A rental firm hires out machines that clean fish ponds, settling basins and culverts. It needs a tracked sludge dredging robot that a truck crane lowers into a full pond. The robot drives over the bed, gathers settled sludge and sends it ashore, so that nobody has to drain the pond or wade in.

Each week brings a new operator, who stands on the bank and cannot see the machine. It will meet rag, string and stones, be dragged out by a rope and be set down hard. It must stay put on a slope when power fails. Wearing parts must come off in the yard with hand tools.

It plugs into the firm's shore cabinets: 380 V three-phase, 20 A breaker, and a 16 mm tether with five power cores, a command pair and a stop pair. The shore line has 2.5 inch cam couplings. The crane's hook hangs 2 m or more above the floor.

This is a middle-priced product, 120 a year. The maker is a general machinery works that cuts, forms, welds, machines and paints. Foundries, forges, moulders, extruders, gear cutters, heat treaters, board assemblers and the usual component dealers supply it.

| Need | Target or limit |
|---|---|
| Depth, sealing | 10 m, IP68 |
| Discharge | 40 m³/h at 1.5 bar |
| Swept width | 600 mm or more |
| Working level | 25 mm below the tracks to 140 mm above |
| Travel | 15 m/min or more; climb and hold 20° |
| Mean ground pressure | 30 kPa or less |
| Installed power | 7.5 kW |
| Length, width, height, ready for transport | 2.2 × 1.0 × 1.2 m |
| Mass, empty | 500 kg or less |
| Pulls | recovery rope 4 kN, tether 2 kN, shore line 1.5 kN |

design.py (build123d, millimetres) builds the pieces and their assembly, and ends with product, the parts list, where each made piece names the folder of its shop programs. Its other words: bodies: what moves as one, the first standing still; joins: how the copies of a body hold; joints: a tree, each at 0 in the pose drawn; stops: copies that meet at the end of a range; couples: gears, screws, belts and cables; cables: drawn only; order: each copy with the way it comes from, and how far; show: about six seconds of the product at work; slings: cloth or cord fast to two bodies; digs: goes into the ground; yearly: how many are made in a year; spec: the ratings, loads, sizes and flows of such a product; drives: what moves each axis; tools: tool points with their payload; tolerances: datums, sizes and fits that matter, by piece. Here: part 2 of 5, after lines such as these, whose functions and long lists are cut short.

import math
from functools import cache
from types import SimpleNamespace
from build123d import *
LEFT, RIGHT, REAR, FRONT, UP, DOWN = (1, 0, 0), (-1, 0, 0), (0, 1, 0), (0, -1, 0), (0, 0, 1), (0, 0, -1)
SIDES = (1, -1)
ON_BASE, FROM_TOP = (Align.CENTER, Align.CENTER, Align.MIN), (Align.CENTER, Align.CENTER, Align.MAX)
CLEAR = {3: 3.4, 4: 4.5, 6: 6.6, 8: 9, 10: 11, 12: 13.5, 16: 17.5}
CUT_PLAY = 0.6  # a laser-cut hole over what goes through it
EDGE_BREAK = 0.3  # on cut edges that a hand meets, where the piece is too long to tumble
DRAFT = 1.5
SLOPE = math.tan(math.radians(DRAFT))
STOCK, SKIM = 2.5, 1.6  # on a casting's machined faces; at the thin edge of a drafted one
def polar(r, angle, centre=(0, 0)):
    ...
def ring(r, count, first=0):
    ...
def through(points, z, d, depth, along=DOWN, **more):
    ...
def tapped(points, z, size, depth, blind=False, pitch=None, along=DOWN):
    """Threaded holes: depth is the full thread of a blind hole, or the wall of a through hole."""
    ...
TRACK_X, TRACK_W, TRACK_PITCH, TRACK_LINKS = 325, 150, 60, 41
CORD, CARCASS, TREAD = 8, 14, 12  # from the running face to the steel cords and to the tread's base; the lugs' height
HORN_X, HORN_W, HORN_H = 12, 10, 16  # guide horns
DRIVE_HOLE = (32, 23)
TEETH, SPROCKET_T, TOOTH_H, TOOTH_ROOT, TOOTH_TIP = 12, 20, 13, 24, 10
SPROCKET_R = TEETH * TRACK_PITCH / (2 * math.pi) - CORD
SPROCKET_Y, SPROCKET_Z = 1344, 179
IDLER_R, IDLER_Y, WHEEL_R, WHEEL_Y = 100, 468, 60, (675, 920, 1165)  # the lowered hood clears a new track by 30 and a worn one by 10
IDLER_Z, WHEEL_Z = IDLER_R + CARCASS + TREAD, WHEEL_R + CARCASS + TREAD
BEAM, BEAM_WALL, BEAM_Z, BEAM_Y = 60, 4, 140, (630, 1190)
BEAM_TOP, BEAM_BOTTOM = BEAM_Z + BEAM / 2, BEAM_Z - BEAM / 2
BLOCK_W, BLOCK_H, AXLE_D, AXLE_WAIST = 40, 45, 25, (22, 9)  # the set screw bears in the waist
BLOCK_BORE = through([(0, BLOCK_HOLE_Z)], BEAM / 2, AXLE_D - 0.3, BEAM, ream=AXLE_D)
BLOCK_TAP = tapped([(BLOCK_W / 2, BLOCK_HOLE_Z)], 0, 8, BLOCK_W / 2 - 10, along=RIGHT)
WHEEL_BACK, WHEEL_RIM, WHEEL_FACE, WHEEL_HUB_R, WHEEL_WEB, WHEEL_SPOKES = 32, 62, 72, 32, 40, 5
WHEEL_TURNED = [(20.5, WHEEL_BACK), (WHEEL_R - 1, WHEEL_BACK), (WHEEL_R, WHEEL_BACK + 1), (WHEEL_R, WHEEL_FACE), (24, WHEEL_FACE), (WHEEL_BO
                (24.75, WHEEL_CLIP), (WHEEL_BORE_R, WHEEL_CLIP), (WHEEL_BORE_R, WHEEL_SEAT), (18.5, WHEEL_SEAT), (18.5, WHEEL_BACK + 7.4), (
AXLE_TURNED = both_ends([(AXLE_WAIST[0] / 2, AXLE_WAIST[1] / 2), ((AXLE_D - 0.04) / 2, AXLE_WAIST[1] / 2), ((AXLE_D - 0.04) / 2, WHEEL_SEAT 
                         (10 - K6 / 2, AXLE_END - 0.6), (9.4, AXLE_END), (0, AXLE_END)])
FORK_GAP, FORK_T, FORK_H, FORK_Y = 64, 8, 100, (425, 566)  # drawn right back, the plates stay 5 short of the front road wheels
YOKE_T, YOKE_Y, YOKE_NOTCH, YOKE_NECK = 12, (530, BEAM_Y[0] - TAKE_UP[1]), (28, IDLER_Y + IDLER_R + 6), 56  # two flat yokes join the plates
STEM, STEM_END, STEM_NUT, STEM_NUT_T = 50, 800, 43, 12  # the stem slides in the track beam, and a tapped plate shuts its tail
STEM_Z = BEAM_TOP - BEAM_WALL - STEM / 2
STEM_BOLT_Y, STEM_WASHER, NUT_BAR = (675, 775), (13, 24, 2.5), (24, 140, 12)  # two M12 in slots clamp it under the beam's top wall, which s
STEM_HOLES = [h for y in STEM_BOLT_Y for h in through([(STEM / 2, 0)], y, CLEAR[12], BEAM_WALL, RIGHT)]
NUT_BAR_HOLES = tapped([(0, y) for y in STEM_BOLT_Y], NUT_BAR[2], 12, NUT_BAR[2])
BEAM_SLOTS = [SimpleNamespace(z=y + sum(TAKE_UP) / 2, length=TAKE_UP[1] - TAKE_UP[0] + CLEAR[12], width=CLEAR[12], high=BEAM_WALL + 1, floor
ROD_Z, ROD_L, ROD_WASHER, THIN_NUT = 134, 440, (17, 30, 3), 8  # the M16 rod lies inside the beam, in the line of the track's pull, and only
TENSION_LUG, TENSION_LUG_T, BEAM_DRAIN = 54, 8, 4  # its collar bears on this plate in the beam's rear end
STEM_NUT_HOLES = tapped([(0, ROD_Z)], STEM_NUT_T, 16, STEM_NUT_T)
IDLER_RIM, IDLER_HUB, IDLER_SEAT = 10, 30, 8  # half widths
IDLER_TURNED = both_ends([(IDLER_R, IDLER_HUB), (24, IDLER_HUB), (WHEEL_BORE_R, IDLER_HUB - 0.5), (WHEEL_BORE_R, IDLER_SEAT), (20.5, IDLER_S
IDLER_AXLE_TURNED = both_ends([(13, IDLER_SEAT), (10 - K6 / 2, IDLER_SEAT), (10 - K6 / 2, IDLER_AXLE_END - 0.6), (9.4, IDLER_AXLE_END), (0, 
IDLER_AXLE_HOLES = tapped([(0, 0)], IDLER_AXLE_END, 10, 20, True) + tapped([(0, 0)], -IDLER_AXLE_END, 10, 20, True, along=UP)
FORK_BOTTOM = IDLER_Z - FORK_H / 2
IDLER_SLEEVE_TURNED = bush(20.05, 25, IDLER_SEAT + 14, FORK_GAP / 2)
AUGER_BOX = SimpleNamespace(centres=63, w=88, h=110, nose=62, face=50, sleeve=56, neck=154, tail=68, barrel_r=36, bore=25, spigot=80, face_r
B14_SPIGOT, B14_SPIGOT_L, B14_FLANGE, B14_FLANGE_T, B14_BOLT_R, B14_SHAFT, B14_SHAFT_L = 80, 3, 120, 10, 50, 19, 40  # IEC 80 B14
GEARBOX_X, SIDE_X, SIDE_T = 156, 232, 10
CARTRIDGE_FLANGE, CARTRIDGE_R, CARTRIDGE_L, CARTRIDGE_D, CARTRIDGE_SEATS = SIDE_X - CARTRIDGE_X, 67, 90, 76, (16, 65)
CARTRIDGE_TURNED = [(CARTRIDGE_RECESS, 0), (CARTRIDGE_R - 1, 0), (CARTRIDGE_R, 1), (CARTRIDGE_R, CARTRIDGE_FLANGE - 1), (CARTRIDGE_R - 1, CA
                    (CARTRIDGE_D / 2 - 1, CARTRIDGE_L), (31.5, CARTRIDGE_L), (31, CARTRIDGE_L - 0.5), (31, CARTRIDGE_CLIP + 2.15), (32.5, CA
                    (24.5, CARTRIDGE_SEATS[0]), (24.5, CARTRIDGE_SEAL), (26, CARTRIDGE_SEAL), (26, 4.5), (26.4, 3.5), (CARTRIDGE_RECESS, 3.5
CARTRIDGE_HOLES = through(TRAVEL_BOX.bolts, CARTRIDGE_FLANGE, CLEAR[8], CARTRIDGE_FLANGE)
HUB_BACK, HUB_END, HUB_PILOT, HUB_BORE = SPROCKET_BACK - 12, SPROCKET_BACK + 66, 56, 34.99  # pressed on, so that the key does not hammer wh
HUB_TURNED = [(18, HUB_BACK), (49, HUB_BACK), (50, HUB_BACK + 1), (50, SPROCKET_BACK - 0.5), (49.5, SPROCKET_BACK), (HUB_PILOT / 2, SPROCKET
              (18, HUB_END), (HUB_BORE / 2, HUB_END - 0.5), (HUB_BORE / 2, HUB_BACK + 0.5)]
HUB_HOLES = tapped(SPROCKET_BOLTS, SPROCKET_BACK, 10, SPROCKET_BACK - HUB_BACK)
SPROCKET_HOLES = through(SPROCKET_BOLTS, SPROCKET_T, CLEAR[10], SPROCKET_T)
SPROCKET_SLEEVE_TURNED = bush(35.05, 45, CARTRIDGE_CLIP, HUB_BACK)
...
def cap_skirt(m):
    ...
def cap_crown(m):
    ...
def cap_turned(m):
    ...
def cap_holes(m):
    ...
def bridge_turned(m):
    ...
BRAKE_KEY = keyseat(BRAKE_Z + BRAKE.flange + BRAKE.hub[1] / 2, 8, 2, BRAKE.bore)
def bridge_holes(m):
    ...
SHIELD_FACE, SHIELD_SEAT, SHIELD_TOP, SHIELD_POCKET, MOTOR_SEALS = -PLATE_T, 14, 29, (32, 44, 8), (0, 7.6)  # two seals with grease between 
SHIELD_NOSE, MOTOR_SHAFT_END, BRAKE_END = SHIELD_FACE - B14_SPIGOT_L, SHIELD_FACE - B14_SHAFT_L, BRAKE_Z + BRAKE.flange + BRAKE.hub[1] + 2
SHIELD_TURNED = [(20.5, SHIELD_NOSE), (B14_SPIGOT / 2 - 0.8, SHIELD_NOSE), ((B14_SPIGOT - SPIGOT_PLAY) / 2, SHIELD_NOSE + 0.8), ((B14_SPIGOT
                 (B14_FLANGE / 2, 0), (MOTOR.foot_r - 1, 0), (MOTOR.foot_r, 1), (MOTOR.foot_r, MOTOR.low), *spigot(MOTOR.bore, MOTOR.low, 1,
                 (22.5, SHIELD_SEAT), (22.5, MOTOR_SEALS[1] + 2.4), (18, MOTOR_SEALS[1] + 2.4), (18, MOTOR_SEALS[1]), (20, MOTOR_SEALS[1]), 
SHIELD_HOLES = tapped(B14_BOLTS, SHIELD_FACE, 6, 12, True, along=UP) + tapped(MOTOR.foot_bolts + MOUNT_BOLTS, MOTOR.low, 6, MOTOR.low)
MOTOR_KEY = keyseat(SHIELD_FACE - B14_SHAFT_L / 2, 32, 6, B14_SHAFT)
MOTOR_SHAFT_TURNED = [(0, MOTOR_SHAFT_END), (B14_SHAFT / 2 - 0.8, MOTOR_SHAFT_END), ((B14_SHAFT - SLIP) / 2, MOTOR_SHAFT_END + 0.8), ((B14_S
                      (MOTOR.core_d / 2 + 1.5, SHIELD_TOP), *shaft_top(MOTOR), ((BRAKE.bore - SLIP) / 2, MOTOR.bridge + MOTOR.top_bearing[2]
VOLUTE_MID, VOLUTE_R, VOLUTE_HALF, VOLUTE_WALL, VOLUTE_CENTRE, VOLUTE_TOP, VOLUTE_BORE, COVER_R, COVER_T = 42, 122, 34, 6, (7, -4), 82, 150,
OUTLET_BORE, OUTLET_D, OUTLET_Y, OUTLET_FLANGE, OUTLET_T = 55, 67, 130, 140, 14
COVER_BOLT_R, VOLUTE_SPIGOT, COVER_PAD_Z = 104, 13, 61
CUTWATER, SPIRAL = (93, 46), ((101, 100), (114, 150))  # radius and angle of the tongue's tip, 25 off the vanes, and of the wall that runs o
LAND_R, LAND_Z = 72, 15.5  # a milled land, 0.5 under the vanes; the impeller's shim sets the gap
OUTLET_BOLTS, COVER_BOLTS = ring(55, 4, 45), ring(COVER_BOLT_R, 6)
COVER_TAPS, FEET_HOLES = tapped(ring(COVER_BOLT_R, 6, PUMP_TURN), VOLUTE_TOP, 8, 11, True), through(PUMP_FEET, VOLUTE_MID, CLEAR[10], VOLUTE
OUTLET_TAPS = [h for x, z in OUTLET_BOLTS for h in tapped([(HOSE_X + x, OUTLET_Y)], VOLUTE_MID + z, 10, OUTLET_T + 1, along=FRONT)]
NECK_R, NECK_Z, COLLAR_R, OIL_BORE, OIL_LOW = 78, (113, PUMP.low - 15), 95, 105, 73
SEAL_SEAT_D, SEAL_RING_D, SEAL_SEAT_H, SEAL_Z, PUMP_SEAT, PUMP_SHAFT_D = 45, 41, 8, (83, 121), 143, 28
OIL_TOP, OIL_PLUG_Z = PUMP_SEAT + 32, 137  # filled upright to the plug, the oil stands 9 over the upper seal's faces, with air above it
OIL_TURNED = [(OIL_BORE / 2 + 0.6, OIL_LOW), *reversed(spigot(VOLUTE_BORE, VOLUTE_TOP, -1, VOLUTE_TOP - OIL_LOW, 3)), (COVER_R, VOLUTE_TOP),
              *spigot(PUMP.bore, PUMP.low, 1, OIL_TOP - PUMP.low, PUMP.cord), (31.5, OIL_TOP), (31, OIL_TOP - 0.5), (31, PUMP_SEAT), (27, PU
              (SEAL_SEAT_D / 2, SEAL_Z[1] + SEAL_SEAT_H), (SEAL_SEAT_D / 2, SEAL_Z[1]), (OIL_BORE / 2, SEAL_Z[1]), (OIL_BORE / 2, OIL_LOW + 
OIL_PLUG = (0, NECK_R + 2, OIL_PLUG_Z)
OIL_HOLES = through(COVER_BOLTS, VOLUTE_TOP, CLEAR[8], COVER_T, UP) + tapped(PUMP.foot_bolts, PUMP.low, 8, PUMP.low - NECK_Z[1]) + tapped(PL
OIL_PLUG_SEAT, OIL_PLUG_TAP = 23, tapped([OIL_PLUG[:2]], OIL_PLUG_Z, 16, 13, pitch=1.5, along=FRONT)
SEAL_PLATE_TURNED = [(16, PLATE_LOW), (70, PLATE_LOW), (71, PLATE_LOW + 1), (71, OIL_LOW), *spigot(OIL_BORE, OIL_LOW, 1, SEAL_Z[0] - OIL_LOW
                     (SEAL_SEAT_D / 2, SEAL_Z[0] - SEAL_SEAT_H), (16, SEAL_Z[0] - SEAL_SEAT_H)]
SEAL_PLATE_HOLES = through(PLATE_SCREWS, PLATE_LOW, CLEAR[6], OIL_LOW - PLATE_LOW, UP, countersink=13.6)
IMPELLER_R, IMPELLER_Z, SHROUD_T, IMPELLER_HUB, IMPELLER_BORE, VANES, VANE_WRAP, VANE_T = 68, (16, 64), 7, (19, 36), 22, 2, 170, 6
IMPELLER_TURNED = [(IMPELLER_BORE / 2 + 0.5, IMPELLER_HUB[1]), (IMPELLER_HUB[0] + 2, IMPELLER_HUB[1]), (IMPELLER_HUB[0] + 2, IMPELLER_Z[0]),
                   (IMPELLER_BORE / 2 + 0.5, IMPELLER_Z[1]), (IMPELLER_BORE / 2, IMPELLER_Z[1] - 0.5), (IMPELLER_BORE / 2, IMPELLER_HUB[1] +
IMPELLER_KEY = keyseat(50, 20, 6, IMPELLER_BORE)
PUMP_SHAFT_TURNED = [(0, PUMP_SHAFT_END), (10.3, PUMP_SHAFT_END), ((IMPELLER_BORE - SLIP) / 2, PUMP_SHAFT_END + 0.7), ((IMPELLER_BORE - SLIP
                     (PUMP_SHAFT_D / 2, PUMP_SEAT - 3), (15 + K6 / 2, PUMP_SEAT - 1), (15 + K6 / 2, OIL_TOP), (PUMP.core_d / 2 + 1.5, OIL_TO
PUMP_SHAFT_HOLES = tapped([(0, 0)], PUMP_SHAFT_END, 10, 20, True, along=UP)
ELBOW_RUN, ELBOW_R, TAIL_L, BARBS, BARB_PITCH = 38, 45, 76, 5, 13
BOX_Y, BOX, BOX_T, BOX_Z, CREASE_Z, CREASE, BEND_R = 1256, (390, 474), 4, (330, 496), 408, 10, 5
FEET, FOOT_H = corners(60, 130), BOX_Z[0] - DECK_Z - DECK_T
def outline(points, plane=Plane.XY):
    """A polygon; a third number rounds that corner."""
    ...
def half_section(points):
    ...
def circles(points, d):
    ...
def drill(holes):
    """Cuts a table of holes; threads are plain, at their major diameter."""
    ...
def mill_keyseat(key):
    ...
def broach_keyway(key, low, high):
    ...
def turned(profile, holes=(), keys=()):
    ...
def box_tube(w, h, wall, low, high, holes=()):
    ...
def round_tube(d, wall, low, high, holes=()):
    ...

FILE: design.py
def bent_strip(points, t):
    """The section of a folded sheet; the points run along its outside with the metal on their left."""
    ways = [(Vector(b) - Vector(a)).normalized() for a, b in zip(points, points[1:])]
    normals = [Vector(-w.Y, w.X) for w in ways]
    inward = [normals[0], *((a + b) / (1 + a.dot(b)) for a, b in zip(normals, normals[1:])), normals[-1]]
    inner = [(p[0] + t * n.X, p[1] + t * n.Y) for p, n in zip(points, inward)]
    return outline([points[0], *((*p, BEND_R + t) for p in points[1:-1]), points[-1], inner[-1], *((*p, BEND_R) for p in inner[-2:0:-1]), inner[0]])


def lugged_flange(r, centre, lug_r, count, first, z):
    with BuildSketch(Plane.XY.offset(z)) as flange:
        Circle(r)
        tip = polar(lug_r, LUG_FLANK, (centre, 0))
        foot = polar(2.4 * lug_r, LUG_FLANK + 90, tip)
        with PolarLocations(0, count, first):
            Polygon((foot[0], -foot[1]), (tip[0], -tip[1]), tip, foot, align=None)
        with PolarLocations(centre, count, first):
            Circle(lug_r)
        fillet([v for v in flange.vertices() if abs(math.hypot(v.X, v.Y) - r) < 0.01], 6)
    return flange.sketch


# ---- Track units
TRACK_WHEELS = [(IDLER_Y, IDLER_Z, IDLER_R), (WHEEL_Y[-1], WHEEL_Z, WHEEL_R), (SPROCKET_Y, SPROCKET_Z, SPROCKET_R)]


def track_wraps():
    """For each wheel: its centre, radius, and the angles at which the track meets and leaves it."""
    leave = [math.degrees(math.atan2(b[1] - a[1], b[0] - a[0]) - math.asin((b[2] - a[2]) / math.dist(a[:2], b[:2]))) - 90 for a, b in zip(TRACK_WHEELS, TRACK_WHEELS[1:] + TRACK_WHEELS[:1])]
    return [(w[:2], w[2], leave[k - 1], leave[k - 1] + (leave[k] - leave[k - 1]) % 360) for k, w in enumerate(TRACK_WHEELS)]


def track_loop(out):
    wraps = track_wraps()
    with BuildLine() as loop:
        for (c, r, a, b), (c2, r2, a2, _) in zip(wraps, wraps[1:] + wraps[:1]):
            CenterArc(c, r + out, a, b - a)
            Line(polar(r + out, b, c), polar(r2 + out, a2, c2))
    return Face(Wire(loop.edges()))


def track_stations(shift):
    """Planes on the track's cords, one a link, counted from the sprocket's rearmost tooth: x along the track, y across, z outward."""
    wraps, runs = track_wraps(), []
    for (c, r, a, b), (c2, r2, a2, _) in zip(wraps, wraps[1:] + wraps[:1]):
        runs += [(math.radians(b - a) * (r + CORD), c, r + CORD, a, True), (math.dist(polar(r, b, c), polar(r2, a2, c2)), c, r + CORD, b, False)]
    length = sum(run[0] for run in runs)
    start = sum(run[0] for run in runs[:4]) + math.radians(-wraps[2][2] % 360) * (SPROCKET_R + CORD)
    for k in range(TRACK_LINKS):
        s = (start + (k + shift) * length / TRACK_LINKS) % length
        for run, c, r, a, curved in runs:
            if s <= run:
                angle = a + curved * math.degrees(s / r)
                point = polar(r, angle, c) if curved else polar(s, a + 90, polar(r, a, c))
                yield Plane(point, x_dir=polar(1, angle + 90), z_dir=polar(1, angle))
                break
            s -= run


@cache
def make_track():
    half, sunk = TRACK_W / 2, 3
    blocks = ([(-20, 13), (12, 13), (20, 43), (-12, 43)], [(-8, 46), (24, 46), (17, half), (-15, half)])
    with BuildPart() as tread:
        for side, shift in ((1, 0.25), (-1, 0.75)):  # the two rows of lugs are staggered
            lugs = [plane.offset(CARCASS - CORD - sunk) * outline([(u, side * v) for u, v in block]) for plane in track_stations(shift) for block in blocks]
            extrude([lug.face() for lug in lugs], amount=TREAD + sunk)
        extrude(track_loop(CARCASS + TREAD), amount=half, both=True, mode=Mode.INTERSECT)
    with BuildPart() as track:
        extrude(track_loop(CARCASS), amount=half, both=True)
        extrude(track_loop(0), amount=half, both=True, mode=Mode.SUBTRACT)
        add(tread.part)
        horn = outline([(-12, sunk - CORD), (12, sunk - CORD), (5, -CORD - HORN_H), (-5, -CORD - HORN_H)], Plane.XZ)
        extrude([(plane * Pos(0, side * (HORN_X + HORN_W / 2), 0) * horn).face() for plane in track_stations(0.5) for side in SIDES], amount=HORN_W / 2, both=True)
        with Locations(*track_stations(0)):
            Box(*DRIVE_HOLE, 2 * CORD + 8, mode=Mode.SUBTRACT)
    return track.part


@cache
def make_sprocket():
    with BuildPart() as sprocket:
        with BuildSketch() as plate:
            Circle(SPROCKET_R)
            with PolarLocations(0, TEETH):
                Polygon((SPROCKET_R - 2, -TOOTH_ROOT / 2 - 1), (SPROCKET_R + TOOTH_H, -TOOTH_TIP / 2), (SPROCKET_R + TOOTH_H, TOOTH_TIP / 2), (SPROCKET_R - 2, TOOTH_ROOT / 2 + 1), align=None)
            fillet(plate.vertices(), 3)
            circles([(0, 0)], HUB_PILOT + CUT_PLAY)
            circles(ring(72, 6, 30), 44)  # mud holes
        extrude(amount=SPROCKET_T)
        drill(SPROCKET_HOLES)
    return sprocket.part


def make_sprocket_hub():
    with BuildPart() as hub:
        revolve(half_section(HUB_TURNED), Axis.Z)
        broach_keyway(HUB_KEY, HUB_BACK, HUB_END)
        drill(HUB_HOLES)
    return hub.part


def make_sprocket_shaft():
    return turned(DRIVE_SHAFT_TURNED, DRIVE_SHAFT_HOLES, (GEARBOX_KEY, HUB_KEY))


def make_sprocket_sleeve():
    return turned(SPROCKET_SLEEVE_TURNED)


def make_cartridge():
    return turned(CARTRIDGE_TURNED, CARTRIDGE_HOLES)


def make_end_washer():
    with BuildPart() as washer:
        with BuildSketch():
            Circle(24)
            circles([(0, 0)], CLEAR[12])
        extrude(amount=END_WASHER_T)
    return washer.part


def road_wheel_casting():
    back, r = WHEEL_BACK - STOCK, WHEEL_R + STOCK
    with BuildPart() as pockets:
        with BuildSketch(Plane.XY.offset(WHEEL_RIM + 1)) as between:
            Circle(WHEEL_R - 8)
            circles([(0, 0)], 2 * WHEEL_HUB_R + 1.4)
            with PolarLocations(WHEEL_R / 2, WHEEL_SPOKES):
                Rectangle(WHEEL_R, 6, mode=Mode.SUBTRACT)
            fillet(between.vertices(), 5)
        extrude(amount=WHEEL_WEB - WHEEL_RIM - 1, taper=3)
        fillet(pockets.edges().group_by(Axis.Z)[0], 3)
    with BuildPart() as wheel:
        revolve(half_section([(0, back), (r + 1, back), (r, WHEEL_RIM), (WHEEL_R - 9, WHEEL_RIM), (WHEEL_R - 10, WHEEL_RIM - 4, 2), (WHEEL_HUB_R + 0.4, WHEEL_RIM - 4, 2), (WHEEL_HUB_R, WHEEL_FACE + STOCK), (0, WHEEL_FACE + STOCK)]), Axis.Z)
        add(pockets.part, mode=Mode.SUBTRACT)
    return wheel.part


def make_road_wheel():
    with BuildPart() as wheel:
        add(road_wheel_casting())
        revolve(half_section(WHEEL_TURNED), Axis.Z, mode=Mode.INTERSECT)
    return wheel.part


def make_wheel_axle():
    return turned(AXLE_TURNED)


def make_axle_block():
    with BuildPart() as block:
        Box(BLOCK_W, BLOCK_H, BEAM)
        drill(BLOCK_BORE + BLOCK_TAP)
    return block.part


def idler_casting():
    r, hub = IDLER_R + STOCK, IDLER_HUB + STOCK
    half = [(r, IDLER_RIM), (IDLER_R - 14, IDLER_RIM, 2), (IDLER_R - 17, 5, 3), (34, 5, 4), (32, hub), (18, hub)]
    with BuildPart() as idler:
        revolve(half_section([(r + 0.4, 0), *half, (17, 0), *[(p[0], -p[1], *p[2:]) for p in reversed(half)]]), Axis.Z)
    return idler.part


def make_idler():
    with BuildPart() as idler:
        add(idler_casting())
        revolve(half_section(IDLER_TURNED), Axis.Z, mode=Mode.INTERSECT)
    return idler.part


def make_idler_axle():
    return turned(IDLER_AXLE_TURNED, IDLER_AXLE_HOLES)


def make_idler_sleeve():
    return turned(IDLER_SLEEVE_TURNED)


def make_fork_plate():
    with BuildPart() as plate:
        with BuildSketch():
            add(outline([(FORK_Y[0], FORK_BOTTOM, 8), (FORK_Y[1], FORK_BOTTOM), (FORK_Y[1], FORK_BOTTOM + FORK_H), (FORK_Y[0], FORK_BOTTOM + FORK_H, 8)]))
            circles([(IDLER_Y, IDLER_Z)], 10.4)
        extrude(amount=FORK_T)
    return plate.part


def make_fork_yoke():
    half = [(YOKE_NOTCH[0] / 2, YOKE_NOTCH[1], 5), (YOKE_NOTCH[0] / 2, YOKE_Y[0], 5), (FORK_GAP / 2, YOKE_Y[0]), (FORK_GAP / 2, FORK_Y[1]), (YOKE_NECK / 2, FORK_Y[1] + 4), (YOKE_NECK / 2, YOKE_Y[1])]
    with BuildPart() as yoke:
        extrude(outline(half + [(-x, *rest) for x, *rest in reversed(half)]), amount=YOKE_T)
    return yoke.part


def make_fork_stem():
    return box_tube(STEM, STEM, BEAM_WALL, YOKE_Y[1], STEM_END, STEM_HOLES)


def make_stem_nut():
    with BuildPart() as plate:
        with BuildSketch():
            with Locations((0, STEM_Z)):
                RectangleRounded(STEM_NUT, STEM_NUT, BEAM_WALL)
        extrude(amount=STEM_NUT_T)
        drill(STEM_NUT_HOLES)
    return plate.part


def make_nut_bar():
    with BuildPart() as bar:
        with Locations((0, STEM_END, 0)):
            Box(*NUT_BAR, align=(Align.CENTER, Align.MAX, Align.MIN))
        drill(NUT_BAR_HOLES)
    return bar.part


def make_tension_lug():
    half, low = TENSION_LUG / 2, BEAM_BOTTOM + BEAM_WALL + BEAM_DRAIN
    with BuildPart() as lug:
        with BuildSketch():
            add(outline([(-half, low, 2), (half, low, 2), (half, BEAM_Z + half, 5), (-half, BEAM_Z + half, 5)]))
            circles([(0, ROD_Z)], CLEAR[16])
        extrude(amount=TENSION_LUG_T)
    return lug.part


# ---- Chassis
def make_track_beam():
    with BuildPart() as beam:
        add(box_tube(BEAM, BEAM, BEAM_WALL, *BEAM_Y))
        for slot in BEAM_SLOTS:
            mill_keyseat(slot)
    return beam.part


def make_cross_beam():
    return box_tube(BEAM, BEAM, BEAM_WALL, BEAM / 2 - TRACK_X, TRACK_X - BEAM / 2)


def make_tail_beam():
    return box_tube(BEAM, BEAM, BEAM_WALL, -SIDE_X, SIDE_X)


def make_deck_leg():
    return box_tube(BEAM, BEAM, LEG_WALL, BEAM_TOP, DECK_Z)


def make_side_plate():
    low, high, front, rear, crown = BEAM_BOTTOM - 15, BEAM_TOP + 15, CROSS_Y[1] - 48, TAIL_Y + 40, SPROCKET_Z + SIDE_BOSS_R
    with BuildPart() as plate:
        with BuildSketch():
            add(outline([(front, low, 10), (rear, low, 10), (rear, high, 20), (SPROCKET_Y + 45, crown, 50), (SPROCKET_Y - 45, crown, 50), (front, high, 10)]))
            with Locations((CROSS_Y[1], BEAM_Z)):
                RectangleRounded(BEAM + 0.4, BEAM + 0.4, 2 * BEAM_WALL, mode=Mode.SUBTRACT)  # dressed to the tube before welding
            circles([(WHEEL_Y[-1], WHEEL_Z)], 2 * WHEEL_R + 6)  # the inner road wheel goes on through this arch
            circles([(SPROCKET_Y, SPROCKET_Z)], CARTRIDGE_D + CUT_PLAY)
        extrude(amount=SIDE_T)
        drill(SIDE_HOLES)
    return plate.part


def make_deck():
    with BuildPart() as deck:
        with BuildSketch():
            with Locations((0, sum(DECK_Y) / 2)):
                RectangleRounded(DECK_W, DECK_Y[1] - DECK_Y[0], 8)
            with Locations((0, BOX_Y)):
                RectangleRounded(*DECK_WINDOW, 20, mode=Mode.SUBTRACT)
            circles([(x, BOX_Y + y) for x, y in FEET], CLEAR[10])
        extrude(amount=DECK_T)
    return deck.part


def make_tether_post():
    low, deck, (front, rear) = BEAM_BOTTOM + 5, DECK_Z + DECK_T, POST_Y
    heel = (GRIP[0] + 2 * POST_T, GRIP[1] - GRIP_PLATE[1] / 2 - 10, 30)
    with BuildPart() as post:
        with BuildSketch():
            add(outline([(TAIL_BACK, low), (TAIL_BACK + 35, low, 15), (TOW_EYE[0] + 36, TOW_EYE[1] - 10, 40), heel, (rear, POST_TOP, 30), (front, POST_TOP, 26), (front, deck + 90, 60), (TAIL_BACK, deck)]))
            circles([RAIL_AT], RAIL_D + 0.2)  # dressed to the rail before welding
            circles([TOW_EYE, REAR_EYE], EYE_D)
        extrude(amount=POST_T)
    return post.part


def make_grip_plate():
    root, end, half = POST_X + POST_T, GRIP_PLATE[0], GRIP_PLATE[1] / 2
    with BuildPart() as plate:
        with BuildSketch():
            add(outline([(root, -half), (end, -half, 20), (end, half, 20), (root, half)]))
            circles([(0, 0)], GRIP_THREAD + CUT_PLAY)
            Rectangle(end, GRIP_SLOT, align=(Align.MIN, Align.CENTER), mode=Mode.SUBTRACT)
        extrude(amount=POST_T)
    return plate.part


def make_tether_bell():
    with BuildPart() as bell:
        revolve(half_section([*BELL_TURNED[:-1], (*BELL_TURNED[-1], BELL_R)]), Axis.Z)
        drill(BELL_HOLES)
    return bell.part


def make_hose_post():
    back, top = CLAMP_SEAT[1] + HOSE_POST_T, CLAMP_SEAT_TOP + HOSE_POST_T
    with BuildPart() as post:
        with BuildSketch():
            add(outline([(TAIL_Y - 12, BEAM_TOP), (TAIL_BACK, BEAM_TOP), (TAIL_BACK, BEAM_BOTTOM + 5), (TAIL_BACK + 30, BEAM_BOTTOM + 5, 15), (RAIL_AT[0] - 18, 430, 60),
                         (*by_rail(back, 0), 8), (*by_rail(back, top), 8), (*by_rail(-62, top), 20)]))
            circles(HOSE_POST_SCREWS, HOSE_POST_T)
        extrude(amount=HOSE_POST_T)
    return post.part


def make_clamp_seat():
    end, (front, back) = CLAMP_X - CLAMP[0] / 2 - 2, CLAMP_SEAT
    with BuildPart() as seat:
        extrude(outline([(end, front, 5), (HOSE_POST_X, front), (HOSE_POST_X, back), (end, back, 5)]), amount=HOSE_POST_T)
        drill(CLAMP_SEAT_HOLES)
    return seat.part


def make_tail_rail():
    return round_tube(RAIL_D, RAIL_WALL, RAIL_END, HOSE_POST_X)


# ---- Mast
CHANNEL_SECTION = [(-CHANNEL[0] / 2, CHANNEL[1]), (-CHANNEL[0] / 2, 0), (CHANNEL[0] / 2, 0), (CHANNEL[0] / 2, CHANNEL[1])]

def make_mast_channel():
    with BuildPart() as channel:
        extrude(Pos(0, 0, CHANNEL_Z[0]) * bent_strip(CHANNEL_SECTION, CHANNEL_WALL), amount=CHANNEL_Z[1] - CHANNEL_Z[0])
        chamfer(channel.edges().group_by(Axis.Z)[-1], EDGE_BREAK)
        drill(through([(0, 0)], STOP_Z, CLEAR[8], CHANNEL_WALL, REAR))
    return channel.part


def make_lifting_lug():
    (y, z), ((front, back), (low, high)) = LIFT_EYE, LIFT_ROOT
    with BuildPart() as lug:
        with BuildSketch():
            add(outline([(back, low, 5), (back, high, 5), (y, z + LIFT_EYE_R), (y, z - LIFT_EYE_R), (front, low, 40)]))
            with Locations(LIFT_EYE):
                Circle(LIFT_EYE_R)
            circles([LIFT_EYE], EYE_D)
        extrude(amount=PLATE_T)
    return lug.part


def make_mast_foot():
    with BuildPart() as foot:
        with BuildSketch():
            RectangleRounded(CHANNEL[1] + 14, CHANNEL[0] + 14, 5)
            circles([(0, 0)], 16)  # drain
        extrude(amount=PLATE_T)
    return foot.part


def make_mast_gusset():
    back = MAST_Y + CHANNEL[0] / 2
    with BuildPart() as gusset:
        with BuildSketch():
            add(outline([(back, BEAM_TOP), (back + 54, BEAM_TOP), (back + 80, 230, 20), (back + 80, 372, 20), (back + 14, 520), (back, 520)]))
            circles([(back + 34, 300)], 44)
        extrude(amount=PLATE_T)
    return gusset.part


def make_portal_post():
    with BuildPart() as post:
        add(box_tube(*PORTAL, PORTAL_WALL, *PORTAL_Z, PORTAL_HOLES))
        chamfer(post.edges().group_by(Axis.Z)[-1], EDGE_BREAK)
    return post.part


def make_shoe_peg():
    return turned([(0, 0), (PEG_D / 2, 0), (PEG_D / 2, PORTAL[1] + PEG_OUT), (0, PORTAL[1] + PEG_OUT)])


def make_post_sleeve():
    return turned([(0, 0), (PEG_D / 2, 0), (PEG_D / 2, PORTAL[1]), (0, PORTAL[1])], POST_SLEEVE_HOLES)


def make_portal_bar():
    return box_tube(BAR, BAR, PORTAL_WALL, -PORTAL_X, PORTAL_X)


def make_hose_ring():
    return turned(RING_TURNED)


def make_ring_stay():
    front, back = (polar(-s * STAY_L / 2, RING_TILT, polar(RING_D / 2, RING_TILT - 90, RING_AT)) for s in SIDES)
    with BuildPart() as stay:
        extrude(outline([(front[0], BAR_Z + BAR / 2), (back[0], BAR_Z + BAR / 2), back, front]), amount=STAY_T)
    return stay.part


def make_actuator_lug():
    with BuildPart() as lug:
        with BuildSketch():
            Rectangle(2 * LUG_R, LUG_REACH, align=(Align.CENTER, Align.MIN))
            Circle(LUG_R)
            circles([(0, 0)], PIN_D + 0.3)
        extrude(amount=PLATE_T)
    return lug.part


def make_slide_shoe():
    with BuildPart() as shoe:
        Box(SHOE_H, SHOE_W, SHOE_BASE + SHOE_LEG, align=ON_BASE)
        chamfer(shoe.edges().filter_by(Axis.X).group_by(Axis.Z)[0], SHOE_CHAMFER)
        with Locations((0, 0, SHOE_BASE)):
            Box(SHOE_H, SHOE_SLOT, SHOE_LEG, align=ON_BASE, mode=Mode.SUBTRACT)
            Cylinder(SHOE_SOCKET[0] / 2, SHOE_SOCKET[1], align=FROM_TOP, mode=Mode.SUBTRACT)
    return shoe.part


# ---- Hood: its side view lies in the xy plane of these pieces
def make_hood_shell():
    inside = HOOD_R - HOOD_T
    with BuildPart() as shell:
        with BuildSketch():
            with BuildLine():
                for r in (HOOD_R, inside):
                    Line((FLOOR_Y, AUGER_Z - r), (AUGER_Y, AUGER_Z - r))
                    CenterArc(AUGER, r, -90, 180)
                    Line((AUGER_Y, AUGER_Z + r), (ROOF_Y, AUGER_Z + r))
                Line((FLOOR_Y, FLOOR_Z), (FLOOR_Y, FLOOR_Z + HOOD_T))
                Line((ROOF_Y, ROOF_Z), (ROOF_Y, ROOF_Z - HOOD_T))
            make_face()
        extrude(amount=SHELL_W / 2, both=True)
        extrude(outline([(HATCH_Y, AUGER_Z), AUGER, polar(2 * HOOD_R, HATCH_ANGLE, AUGER), (HATCH_Y, AUGER_Z + 2 * HOOD_R)]), amount=HATCH_W / 2, both=True, mode=Mode.SUBTRACT)
        for a in WINDOW_ANGLES:
            for x in WINDOW_X:
                extrude(outline([AUGER, polar(2 * HOOD_R, a, AUGER), polar(2 * HOOD_R, a + WINDOW_ARC, AUGER)], Plane.XY.offset(x)), amount=WINDOW_W / 2, both=True, mode=Mode.SUBTRACT)
        drill([h for x, y in LIP_SCREWS for h in through([(y, FLOOR_Z)], x, CLEAR[8], HOOD_T, REAR)] + [h for x, y in NOSE_BOLTS for h in through([(y, ROOF_Z)], x, CLEAR[10], HOOD_T, FRONT)])
    return shell.part


def make_hood_cheek():
    with BuildPart() as cheek:
        with BuildSketch() as plate:
            with BuildLine():
                Polyline((AUGER_Y, AUGER_Z + CHEEK_R), (ROOF_Y - 2, AUGER_Z + CHEEK_R), (0, CHEEK_KNEE), (0, AUGER_Z - CHEEK_R), (AUGER_Y, AUGER_Z - CHEEK_R))
                CenterArc(AUGER, CHEEK_R, -90, 180)
            make_face()
            fillet(plate.vertices().filter_by(lambda v: v.X < ROOF_Y), 3)
            circles([AUGER], CAP_BOSS + CAP_FLOAT)
        extrude(amount=CHEEK_T)
        drill(CHEEK_HOLES)
    return cheek.part


def make_scraper_lip():
    with BuildPart() as lip:
        run = (LIP_T - LIP_LAND) / math.tan(math.radians(LIP_BEVEL))
        extrude(outline([(0, 0), (LIP_W, 0), (LIP_W, LIP_T), (run, LIP_T), (0, LIP_LAND)], Plane.YZ), amount=SHELL_W / 2 - 6, both=True)
        drill(LIP_HOLES)
    return lip.part


def make_head_arm():
    top, rear = ROOF_Z - SEAT_T, MAST_Y + PORTAL[0] / 2
    upper = math.degrees(math.asin((top - 4 - AUGER_Z) / HOOD_R))
    nose, chin = polar(HOOD_R, upper, AUGER), polar(HOOD_R, ARM_CHIN, AUGER)
    with BuildPart() as arm:
        with BuildSketch():
            with BuildLine():
                CenterArc(AUGER, HOOD_R, ARM_CHIN, upper - ARM_CHIN)
                Polyline(nose, (nose[0], top), (SEAT_Y[1], top), (SEAT_Y[1], PUMP_DECK_Z), (DECK_END + 2, PUMP_DECK_Z), (DECK_END + 2, PUMP_Z - 36), (690, PUMP_Z - 36), (712, 372), (722, 470), (rear, 470),
                         (rear, 300), (DECK_END + 10, 252), (345, 168), (DUCT_KNEE[0] + 6, DUCT_KNEE[1] - 11), (chin[0] + 1, chin[1] - 5), chin)
            make_face()
            add(outline(ARM_WINDOW), mode=Mode.SUBTRACT)
            circles([(MAST_Y, z) for z in ARM_BOLT_Z], 10 + CUT_PLAY)
        extrude(amount=PLATE_T)
        drill(ARM_HOLES)
    return arm.part


def rise(start, end):
    return math.degrees(math.atan2(end[1] - start[1], end[0] - start[0]))


DUCT_RISES = (rise(*DUCT_FLOOR[:2]), rise(*DUCT_FLOOR[1:]))
DUCT_UNDERSIDE = [polar(DUCT_FLOOR_T, DUCT_RISES[0] - 90, DUCT_FLOOR[0]), polar(DUCT_FLOOR_T / math.cos(math.radians(DUCT_RISES[1] - DUCT_RISES[0]) / 2), sum(DUCT_RISES) / 2 - 90, DUCT_KNEE), polar(DUCT_FLOOR_T, DUCT_RISES[1] - 90, DUCT_FLOOR[2])]
WING_AT = (Vector(DUCT_ROOF[0]) - Vector(DUCT_KNEE)).dot(Vector(polar(1, DUCT_RISES[1])))  # the chamber reaches from arm to arm; so far up the slope, two wings narrow it to the duct
WING_FOOT, CHAMBER_END = polar(WING_AT, DUCT_RISES[1], DUCT_KNEE), WING_AT + 14
CLEAN_OUT_FACE = Plane(polar(CLEAN_OUT_AT, DUCT_RISES[1], DUCT_UNDERSIDE[1]), x_dir=polar(1, DUCT_RISES[1]), z_dir=polar(1, DUCT_RISES[1] - 90))
DUCT_HOLES = [h for x, y, z in map(CLEAN_OUT_FACE.from_local_coords, CLEAN_OUT_BOLTS) for h in tapped([(x, y)], z, 6, DUCT_FLOOR_T, along=tuple(-CLEAN_OUT_FACE.z_dir))]


def chamber_floor_cuts():
    """The clean-out, and what falls away on both sides of the duct."""
    with BuildSketch() as cuts:
        RectangleRounded(*CLEAN_OUT, 10)
        with Locations(*[(CHAMBER_END - CLEAN_OUT_AT, s * (DUCT_FLOOR_W + ARM_X) / 2) for s in SIDES]):
            RectangleRounded(math.dist(*DUCT_FLOOR[1:]), ARM_X, 5, align=(Align.MIN, Align.CENTER))
    return cuts.sketch


def make_chamber_floor():
    with BuildPart() as floor:
        extrude(bent_strip(DUCT_UNDERSIDE, DUCT_FLOOR_T), amount=ARM_X, both=True)
        extrude(CLEAN_OUT_FACE * chamber_floor_cuts(), amount=DUCT_FLOOR_T + 1, both=True, mode=Mode.SUBTRACT)
        chamfer([e for e in floor.edges().filter_by(Plane.XY) if math.isclose(abs(e.center().Z), DUCT_FLOOR_W / 2) and e.length > CLEAN_OUT[0]], EDGE_BREAK)  # beside the clean-out
        drill(DUCT_HOLES)
    return floor.part


def make_chamber_side():
    with BuildPart() as side:
        extrude(outline([WING_FOOT, DUCT_FLOOR[2], *reversed(DUCT_ROOF)]), amount=HOOD_T)
    return side.part


def make_chamber_wing():
    with BuildPart() as wing:
        Box(ARM_X - DUCT_W / 2 - HOOD_T, math.dist(DUCT_ROOF[0], WING_FOOT), HOOD_T, align=(Align.CENTER, Align.MIN, Align.MIN))
    return wing.part


def make_chamber_roof():
    with BuildPart() as roof:
        Box(math.dist(*DUCT_ROOF), DUCT_W, HOOD_T, align=(Align.MIN, Align.CENTER, Align.MIN))
    return roof.part


def make_chamber_cover():
    with BuildPart() as cover:
        with BuildSketch():
            RectangleRounded(CLEAN_OUT[0] + 2 * COVER_RIM, DUCT_FLOOR_W, 8)
            circles(CLEAN_OUT_BOLTS, CLEAR[6])
        extrude(amount=HOOD_T)
    return cover.part


def make_pump_deck():
    front, w = AUGER_Y + math.sqrt(HOOD_R**2 - (PUMP_DECK_Z - AUGER_Z) ** 2), 142
    with BuildPart() as deck:
        with BuildSketch():
            add(outline([(-ARM_X, front), (ARM_X, front), (ARM_X, SEAT_Y[1]), (w, SEAT_Y[1], 5), (w, DECK_END, 5), (5, DECK_END, 8), (-8, 618, 10), (-66, 618, 10), (-w, DECK_END, 10), (-w, SEAT_Y[1], 5), (-ARM_X, SEAT_Y[1])]))
            circles([(0, PUMP_Y)], INLET_D)
            with Locations((0, 340)):  # windows before and beside the duct
                RectangleRounded(144, 100, 15, mode=Mode.SUBTRACT)
            with Locations(*[(s * 90, PUMP_Y) for s in SIDES]):
                RectangleRounded(40, 120, 15, mode=Mode.SUBTRACT)
        extrude(amount=PUMP_DECK_T)
        drill(PUMP_DECK_HOLES)
    return deck.part


def make_motor_seat():
    with BuildPart() as seat:
        with BuildSketch():
            with Locations((0, sum(SEAT_Y) / 2)):
                RectangleRounded(SEAT_W, SEAT_Y[1] - SEAT_Y[0], 5)
            circles([(0, MOTOR_Y)], 2 * MOTOR.foot_r + 2)
        extrude(amount=SEAT_T)
        drill(SEAT_HOLES)
    return seat.part


def make_motor_plate():
    half = [(64, ROOF_Y + 2, 12), (64, 168, 45), (SEAT_W / 2, 176, 14), (SEAT_W / 2, SEAT_Y[1] - 12, 14)]
    with BuildPart() as plate:
        with BuildSketch():
            add(outline(half + [(-x, y, r) for x, y, r in reversed(half)]))
            circles([(0, MOTOR_Y)], B14_FLANGE + CUT_PLAY)
            for x, y in MOTOR.foot_bolts:  # notches for the screws that hold the motor
                SlotCenterPoint((0.9 * x, MOTOR_Y + 0.9 * y), (x, MOTOR_Y + y), CLEAR[6], mode=Mode.SUBTRACT)
            circles(WING_BOLTS + NOSE_BOLTS, CLEAR[10])
        extrude(amount=PLATE_T)
    return plate.part


# ---- Auger, along its axis from the middle of the hood
def flight_face(radii, side):
    """One face of a flight in section: it is steeper, and so deeper along the axis, near the core."""
    return [(r, side * FLIGHT_T / 2 * math.hypot(1, FLIGHT_PITCH / (2 * math.pi * r))) for r in radii]


FLIGHT_RADII = (CORE_D / 2, 40, 55, 80, FLIGHT_R)


def flight(left_handed):
    with BuildPart() as piece:
        with BuildLine() as path:
            Helix(FLIGHT_PITCH, FLIGHT_PITCH * FLIGHT_ARC / 360, FLIGHT_R, lefthand=left_handed)
        with BuildSketch(Plane.XZ):
            with BuildLine():
                a, b = Spline(*flight_face(FLIGHT_RADII, 1)), Spline(*flight_face(FLIGHT_RADII, -1))
                Line(a @ 0, b @ 0)
                Line(a @ 1, b @ 1)
            make_face()
        sweep(path=path.line, is_frenet=True)
    return piece.part


def make_left_flight():
    return flight(False)


def make_right_flight():
    return flight(True)


def make_wiper_paddle():
    with BuildPart() as paddle:
        with Locations((CORE_D / 2, 0, 0)):
            Box(PADDLE_R - CORE_D / 2, WIPER_W, PLATE_T, align=(Align.MIN, Align.CENTER, Align.MIN))
        drill(PADDLE_HOLES)
    return paddle.part


def make_wiper_blade():
    with BuildPart() as blade:
        with BuildSketch():
            with Locations((sum(BLADE_R) / 2, 0)):
                RectangleRounded(BLADE_R[1] - BLADE_R[0], WIPER_W, 2)
            with Locations(*WIPER_BOLTS):  # it is set out to the grid as it wears
                SlotCenterToCenter(8, CLEAR[6], mode=Mode.SUBTRACT)
        extrude(amount=BLADE_T)
    return blade.part


def make_wiper_strip():
    with BuildPart() as strip:
        with BuildSketch():
            with Locations((WIPER_BOLTS[0][0], 0)):
                RectangleRounded(STRIP_W, WIPER_W, 3)
            circles(WIPER_BOLTS, CLEAR[6])
        extrude(amount=HOOD_T)
    return strip.part


def make_core_tube():
    return turned(CORE_TURNED, CORE_HOLES)


def make_auger_hub():
    with BuildPart() as hub:
        revolve(half_section(AUGER_HUB_TURNED), Axis.Z)
        broach_keyway(FLIGHT_KEYS[0], AUGER_BOX.sleeve, AUGER_HUB_END)
        drill(AUGER_HUB_HOLES)
    return hub.part


def make_auger_sleeve():
    return turned(AUGER_SLEEVE_TURNED)


def make_auger_stub():
    return turned(STUB_TURNED, STUB_HOLES)


def make_auger_shaft():
    return turned(AUGER_SHAFT_TURNED, AUGER_SHAFT_HOLES, (AUGER_KEY, *FLIGHT_KEYS))


def make_bearing_cap():
    return turned(CAP_TURNED, CAP_HOLES)


def make_cap_cover():
    return turned(CAP_COVER_TURNED, CAP_COVER_HOLES)


# ---- Motors and pump
def drawn_flange(shape, low, high):
    """A flange whose two faces lean away from the parting, so that its pattern draws along x."""
    reach = shape.bounding_box().max.X + 1
    low, high, lean = low - SKIM, high + SKIM, reach * SLOPE
    with BuildPart() as flange:
        extrude(Pos(0, 0, low - lean - 1) * shape, amount=high - low + 2 * lean + 2, dir=UP)
        extrude(outline([(-reach, low), (0, low - lean), (reach, low), (reach, high), (0, high + lean), (-reach, high)], Plane.XZ), amount=2 * reach, both=True, mode=Mode.INTERSECT)
    return flange.part


def disc(r):
    with BuildSketch() as sketch:
        Circle(r)
    return sketch.sketch


def housing_casting(m):
    """Parted along its axis: the ribs' and lugs' flanks lean so far that the pattern draws along x."""
    back, under, collar = m.low + m.foot, m.high - m.lug_t, collar_r(m) - 0.2
    foot = disc(m.foot_r + STOCK) if m.foot_r else lugged_flange(m.flange_r, m.lug_c, m.lug_r, m.lugs, m.first_lug, 0)
    with BuildPart() as housing:
        revolve(half_section([(0, back), (collar, back), (collar, back + 6), (m.body_r, back + 10), (m.body_r, under - 10), (collar, under - 6), (collar, under), (0, under)]), Axis.Z)
        add(drawn_flange(foot, m.low, back))
        add(drawn_flange(lugged_flange(m.flange_r, m.lug_c, m.lug_r, m.lugs, m.first_lug, 0), under, m.high))
        crest, high = m.rib
        root = crest / 2 + (high + 2) / math.tan(math.radians(RIB_FLANK))
        with BuildSketch(Plane.XY.offset(back + 3)):
            with PolarLocations(0, RIBS):
                Polygon((m.body_r - 2, -root), (m.body_r + high, -crest / 2), (m.body_r + high, crest / 2), (m.body_r - 2, root), align=None)
        extrude(amount=under - back - 6)
    return housing.part


def housing(m):
    with BuildPart() as piece:
        add(housing_casting(m))
        revolve(half_section(housing_turned(m)), Axis.Z, mode=Mode.INTERSECT)
        drill(housing_holes(m))
    return piece.part


def cap_outside(m):
    skirt, parting, face, top = cap_skirt(m) - STOCK, m.high - STOCK, m.high + m.cap_t + 2, cap_crown(m) if m.boss else m.top + STOCK
    edge = (m.cap_r[1], top, CAP_EDGE) if m.boss else (m.cap_r[1], top)
    with BuildPart() as cap:
        extrude(lugged_flange(m.flange_r, m.lug_c, m.lug_r, m.lugs, m.first_lug, parting), amount=face - parting, taper=DRAFT)
        revolve(half_section([(0, skirt), (m.bore / 2 + STOCK, skirt), (m.bore / 2 + STOCK + 0.4, parting), (m.cap_r[0], parting), (m.cap_r[0], face - 1), edge, (0, top)]), Axis.Z)
        lean = math.degrees(math.atan2(m.cap_r[0] - m.cap_r[1], top - face + 1))
        with PolarLocations(m.cap_r[0] + 9.5, m.lugs, m.first_lug):  # flutes leave room for a spanner at each bolt
            with Locations(Location((0, 0, face + 2.2), (0, -lean, 0))):
                Cylinder(12, top - face + 4, align=ON_BASE, mode=Mode.SUBTRACT)
        for p, root in CAP_BOSSES if m.boss else ():
            with Locations((*p, top)):
                Cone(root / 2, root / 2 - 3, m.boss + STOCK, align=ON_BASE)
    return cap.part


def cap_room(m):
    """Where the lead meets the windings' ends; it runs on below the cap as the core's print."""
    ceiling, mouth = cap_crown(m) - m.roof, m.cap_r[0] - m.wall - 2 if m is MOTOR else m.bore / 2 - 9
    with BuildPart() as room:
        revolve(half_section([(0, cap_skirt(m) - 30), (mouth - 1, cap_skirt(m) - 30), (mouth, m.high - STOCK), (mouth - 1, m.high + m.cap_t + 2), (min(m.cap_r[1] - m.wall + 1, mouth - 3), ceiling, 4), (0, ceiling)]), Axis.Z)
        with BuildSketch(Plane.XY.offset(ceiling + 1)):  # pads for the blind holes of the eye bolts and the earth screw
            for x, y in m.eyes:
                SlotCenterPoint((1.6 * x, 1.6 * y), (x, y), 22)
        extrude(amount=m.roof - EYE_PAD - 1, taper=5, mode=Mode.SUBTRACT)
        if m is MOTOR:
            with BuildSketch(Plane.XY.offset(cap_skirt(m) - STOCK)):  # the dowel's rib
                SlotCenterPoint((0, m.bore / 2), DOWEL_AT, DOWEL_RIB)
            extrude(amount=m.top - cap_skirt(m), mode=Mode.SUBTRACT)
    return room.part


def cap(m):
    with BuildPart() as piece:
        add(cap_outside(m))
        add(cap_room(m), mode=Mode.SUBTRACT)
        revolve(half_section(cap_turned(m)), Axis.Z, mode=Mode.INTERSECT)
        drill(cap_holes(m))
    return piece.part


def make_motor_housing():
    return housing(MOTOR)


def make_motor_cap():
    return cap(MOTOR)


def make_motor_bridge():
    return turned(bridge_turned(MOTOR), bridge_holes(MOTOR))


def shield_blank():
    low, top, rim, upper, lower, (inner, outer, floor) = SHIELD_NOSE - STOCK, SHIELD_TOP + STOCK, MOTOR.foot_r + STOCK, MOTOR.bore / 2 + STOCK, B14_FLANGE / 2 + STOCK, SHIELD_POCKET
    return [(15, -STOCK), (15.4, low), (lower, low), (lower + 0.3, -STOCK), (rim + 0.6, -STOCK), (rim, MOTOR.low + STOCK), (upper + 0.3, MOTOR.low + STOCK), (upper, top), (outer + 1, top), (outer, floor, 3), (inner, floor, 3), (inner - 1, top), (16, top)]


def make_motor_shield():
    with BuildPart() as shield:
        revolve(half_section(shield_blank()), Axis.Z)
        revolve(half_section(SHIELD_TURNED), Axis.Z, mode=Mode.INTERSECT)
        drill(SHIELD_HOLES)
    return shield.part


def make_motor_shaft():
    return turned(MOTOR_SHAFT_TURNED, keys=(MOTOR_KEY, BRAKE_KEY))


def make_pump_housing():
    return housing(PUMP)


def make_pump_cap():
    return cap(PUMP)


def make_pump_bridge():
    return turned(bridge_turned(PUMP), bridge_holes(PUMP))


def make_pump_shaft():
    return turned(PUMP_SHAFT_TURNED, PUMP_SHAFT_HOLES, (IMPELLER_KEY,))


def make_seal_plate():
    return turned(SEAL_PLATE_TURNED, SEAL_PLATE_HOLES)


def oil_chamber_outside():
    cover = VOLUTE_TOP + COVER_T
    with BuildPart() as chamber:
        revolve(half_section([(0, cover), (COLLAR_R - 2, cover), (COLLAR_R - 2, cover + 7), (NECK_R, NECK_Z[0], 12), (NECK_R, NECK_Z[1] - 10, 6), (NECK_R + 10, NECK_Z[1]), (0, NECK_Z[1])]), Axis.Z)
        add(drawn_flange(disc(VOLUTE_BORE / 2 + STOCK), OIL_LOW, VOLUTE_TOP))
        add(drawn_flange(disc(COVER_R + STOCK), VOLUTE_TOP, cover))
        add(drawn_flange(lugged_flange(PUMP.flange_r, PUMP.lug_c, PUMP.lug_r, PUMP.lugs, PUMP.first_lug, 0), NECK_Z[1], PUMP.low))
        add(drawn_flange(disc(PUMP.bore / 2 + STOCK), PUMP.low, OIL_TOP))
        with Locations(Plane((0, OIL_PLUG[1] + 2, OIL_PLUG_Z), z_dir=FRONT)):  # boss of the oil plug
            Cone(12, 14, 9, align=ON_BASE)
    return chamber.part


def oil_room(low, high):
    """The cored room, with stock in its three bores."""
    boss, mouth = SEAL_Z[1] - STOCK, OIL_BORE / 2 - STOCK
    return half_section([(0, low), (mouth, low), (mouth, 94), (NECK_R - 9, 102, 6), (NECK_R - 9, 160, 6), (41, 160, 6), (40, boss, 3), (13, boss), (13, PUMP_SEAT + STOCK), (28, PUMP_SEAT + STOCK), (28, high), (0, high)])

def make_oil_chamber():
    with BuildPart() as chamber:
        add(oil_chamber_outside())
        revolve(oil_room(OIL_LOW - 10, OIL_TOP + 10), Axis.Z, mode=Mode.SUBTRACT)
        revolve(half_section(OIL_TURNED), Axis.Z, mode=Mode.INTERSECT)
        with Locations(Plane(OIL_PLUG, z_dir=REAR)):
            Cylinder(OIL_PLUG_SEAT / 2, 40, align=ON_BASE, mode=Mode.SUBTRACT)
        drill(OIL_HOLES + OIL_PLUG_TAP)
    return chamber.part


def volute_drum(inset):
    """The casing is a drum set off the shaft, so that its room widens from the cutwater to the outlet."""
    r, half = VOLUTE_R - inset, VOLUTE_HALF - inset
    with BuildPart() as drum:
        with BuildSketch(Plane((*VOLUTE_CENTRE, VOLUTE_MID), x_dir=RIGHT, z_dir=REAR)):
            with BuildLine():
                Polyline((r - half, half), (0, half), (0, -half), (r - half, -half))
                CenterArc((r - half, 0), half, -90, 180)
            make_face()
        revolve(axis=Axis((*VOLUTE_CENTRE, 0), UP))
    return drum.part


def volute_outside():
    low, top = -STOCK, VOLUTE_TOP + STOCK
    with BuildPart() as volute:
        add(volute_drum(0))
        revolve(half_section([(0, low), (60, low), (62, 12), (100, 26), (COVER_R - 3.5, VOLUTE_MID - 3), (COVER_R - 3, VOLUTE_MID), (COVER_R - 4.2, top), (0, top)]), Axis.Z)
        with BuildSketch(Plane((HOSE_X, 0, VOLUTE_MID), x_dir=LEFT, z_dir=UP)):  # the outlet and its flange
            add(outline([(0, -12), (24, -10), (OUTLET_D / 2 - 0.8, 14), (OUTLET_D / 2, OUTLET_Y - OUTLET_T - 6), (OUTLET_D / 2 + 6, OUTLET_Y - OUTLET_T + 2), (0, OUTLET_Y - OUTLET_T + 2)]))
        revolve(axis=Axis((HOSE_X, 0, VOLUTE_MID), REAR))
        add(Plane((HOSE_X, OUTLET_Y, VOLUTE_MID), x_dir=UP, z_dir=REAR) * drawn_flange(disc(OUTLET_FLANGE / 2), 2 * SKIM - OUTLET_T, 0))
        with Locations((HOSE_X - 54, OUTLET_Y - 23, VOLUTE_MID)):  # fills the wedge between drum and flange
            Sphere(18)
        with BuildSketch(Plane.XY.offset(VOLUTE_MID)):
            for x, y in PUMP_FEET:
                SlotCenterPoint((0.82 * x, 0.82 * y), (x, y), 28)
        extrude(amount=low - VOLUTE_MID, taper=DRAFT)
    return volute.part


def volute_room(reach=30):
    with BuildPart() as room:
        add(volute_drum(VOLUTE_WALL))
        revolve(half_section([(0, -reach), (INLET_D / 2 - 1, -reach), (INLET_D / 2, 16), (VOLUTE_BORE / 2 - STOCK, VOLUTE_MID), (VOLUTE_BORE / 2 - STOCK - 1.5, VOLUTE_TOP + reach), (0, VOLUTE_TOP + reach)]), Axis.Z)
        with BuildSketch(Plane((HOSE_X, 0, VOLUTE_MID), x_dir=LEFT, z_dir=UP)):
            add(outline([(0, -6), (19, -4), (OUTLET_BORE / 2 - 0.8, 16), (OUTLET_BORE / 2, OUTLET_Y - OUTLET_T), (OUTLET_BORE / 2, OUTLET_Y + reach), (0, OUTLET_Y + reach + 1)]))
        revolve(axis=Axis((HOSE_X, 0, VOLUTE_MID), REAR))
        with BuildSketch(Plane.XY.offset(COVER_PAD_Z)):  # pads keep the cover's threads blind
            for x, y in ring(COVER_BOLT_R, len(COVER_BOLTS), PUMP_TURN):
                SlotCenterPoint((1.15 * x, 1.15 * y), (x, y), 17)
        extrude(amount=VOLUTE_TOP - COVER_PAD_Z, taper=-5, mode=Mode.SUBTRACT)
        with BuildSketch(Plane.XY.offset(VOLUTE_MID - VOLUTE_HALF)) as cutwater:
            tip, throat, out = polar(*CUTWATER), HOSE_X - OUTLET_BORE / 2 - 2, VOLUTE_R + 2
            with BuildLine():
                ThreePointArc(tip, *(polar(*p) for p in SPIRAL))
                Polyline(polar(*SPIRAL[1]), (-out, out), (throat, out), tip)
            make_face()
            fillet(cutwater.vertices().sort_by_distance((*tip, 0))[0], 3)
        extrude(amount=2 * VOLUTE_HALF, mode=Mode.SUBTRACT)
        revolve(half_section([(INLET_D / 2 + 0.5, 8), (LAND_R, 8), (LAND_R - 1, LAND_Z + STOCK), (INLET_D / 2 + 1.5, LAND_Z + STOCK)]), Axis.Z, mode=Mode.SUBTRACT)
    return room.part


def make_volute():
    with BuildPart() as volute:
        add(volute_outside())
        add(volute_room(), mode=Mode.SUBTRACT)
        with Locations((0, 0, VOLUTE_TOP)):
            Cylinder(COVER_R + 2, 20, align=ON_BASE, mode=Mode.SUBTRACT)
            Cylinder(VOLUTE_BORE / 2, VOLUTE_SPIGOT, align=FROM_TOP, mode=Mode.SUBTRACT)
            Cone(VOLUTE_BORE / 2, VOLUTE_BORE / 2 + 1, 1, align=FROM_TOP, mode=Mode.SUBTRACT)
        with Locations((0, 0, LAND_Z)):
            Cylinder(LAND_R + 1, 10, align=ON_BASE, mode=Mode.SUBTRACT)
        Cylinder(INLET_D, 10, align=FROM_TOP, mode=Mode.SUBTRACT)
        with Locations(*[(0.9 * x, 0.9 * y) for x, y in PUMP_FEET]):
            Cylinder(50, 10, align=FROM_TOP, mode=Mode.SUBTRACT)
        with Locations(Plane((HOSE_X, OUTLET_Y, VOLUTE_MID), z_dir=REAR)):
            Cylinder(OUTLET_FLANGE / 2 + 2, 10, align=ON_BASE, mode=Mode.SUBTRACT)
        drill(COVER_TAPS + FEET_HOLES + OUTLET_TAPS)
    return volute.part


def vane(t, z):
    """A backward-curved vane, from the hub's skirt to the rim."""
    eye, rim = IMPELLER_HUB[0] + 7, IMPELLER_R - 4.5
    with BuildSketch(Plane.XY.offset(z)) as sketch:
        with BuildLine() as middle:
            ThreePointArc(*[polar(eye * (rim / eye) ** f, -VANE_WRAP * f) for f in (0, 0.6, 1)])
        SlotArc(middle.edge(), t)
    return sketch.sketch


def impeller_casting():
    back, shroud, hub, r = IMPELLER_Z[1] + STOCK, IMPELLER_Z[1] - SHROUD_T, IMPELLER_HUB[1] - STOCK, IMPELLER_R
    with BuildPart() as impeller:
        revolve(half_section([(0, hub), (IMPELLER_HUB[0] - 1, hub), (IMPELLER_HUB[0], shroud, 2), (r, shroud), (r + 0.3, back), (0, back)]), Axis.Z)
        for k in range(VANES):
            loft([Rot(0, 0, 360 * k / VANES) * vane(t, z) for t, z in ((VANE_T + 1.5, shroud + 1), (VANE_T - 0.8, IMPELLER_Z[0] - STOCK))], ruled=True)
    return impeller.part


def make_impeller():
    with BuildPart() as impeller:
        add(impeller_casting())
        revolve(half_section(IMPELLER_TURNED), Axis.Z, mode=Mode.INTERSECT)
        broach_keyway(IMPELLER_KEY, IMPELLER_HUB[1], IMPELLER_Z[1])
    return impeller.part


def elbow_pipe(d, start, end):
    with BuildPart() as pipe:
        with BuildLine(Plane.YZ) as path:
            Line((start, 0), (ELBOW_RUN, 0))
            CenterArc((ELBOW_RUN, ELBOW_R), ELBOW_R, -90, 90)
            Line((ELBOW_RUN + ELBOW_R, ELBOW_R), (ELBOW_RUN + ELBOW_R, ELBOW_R + end))
        with BuildSketch(Plane((0, start, 0), z_dir=REAR)):
            Circle(d / 2)
        sweep(path=path.line)
    return pipe.part
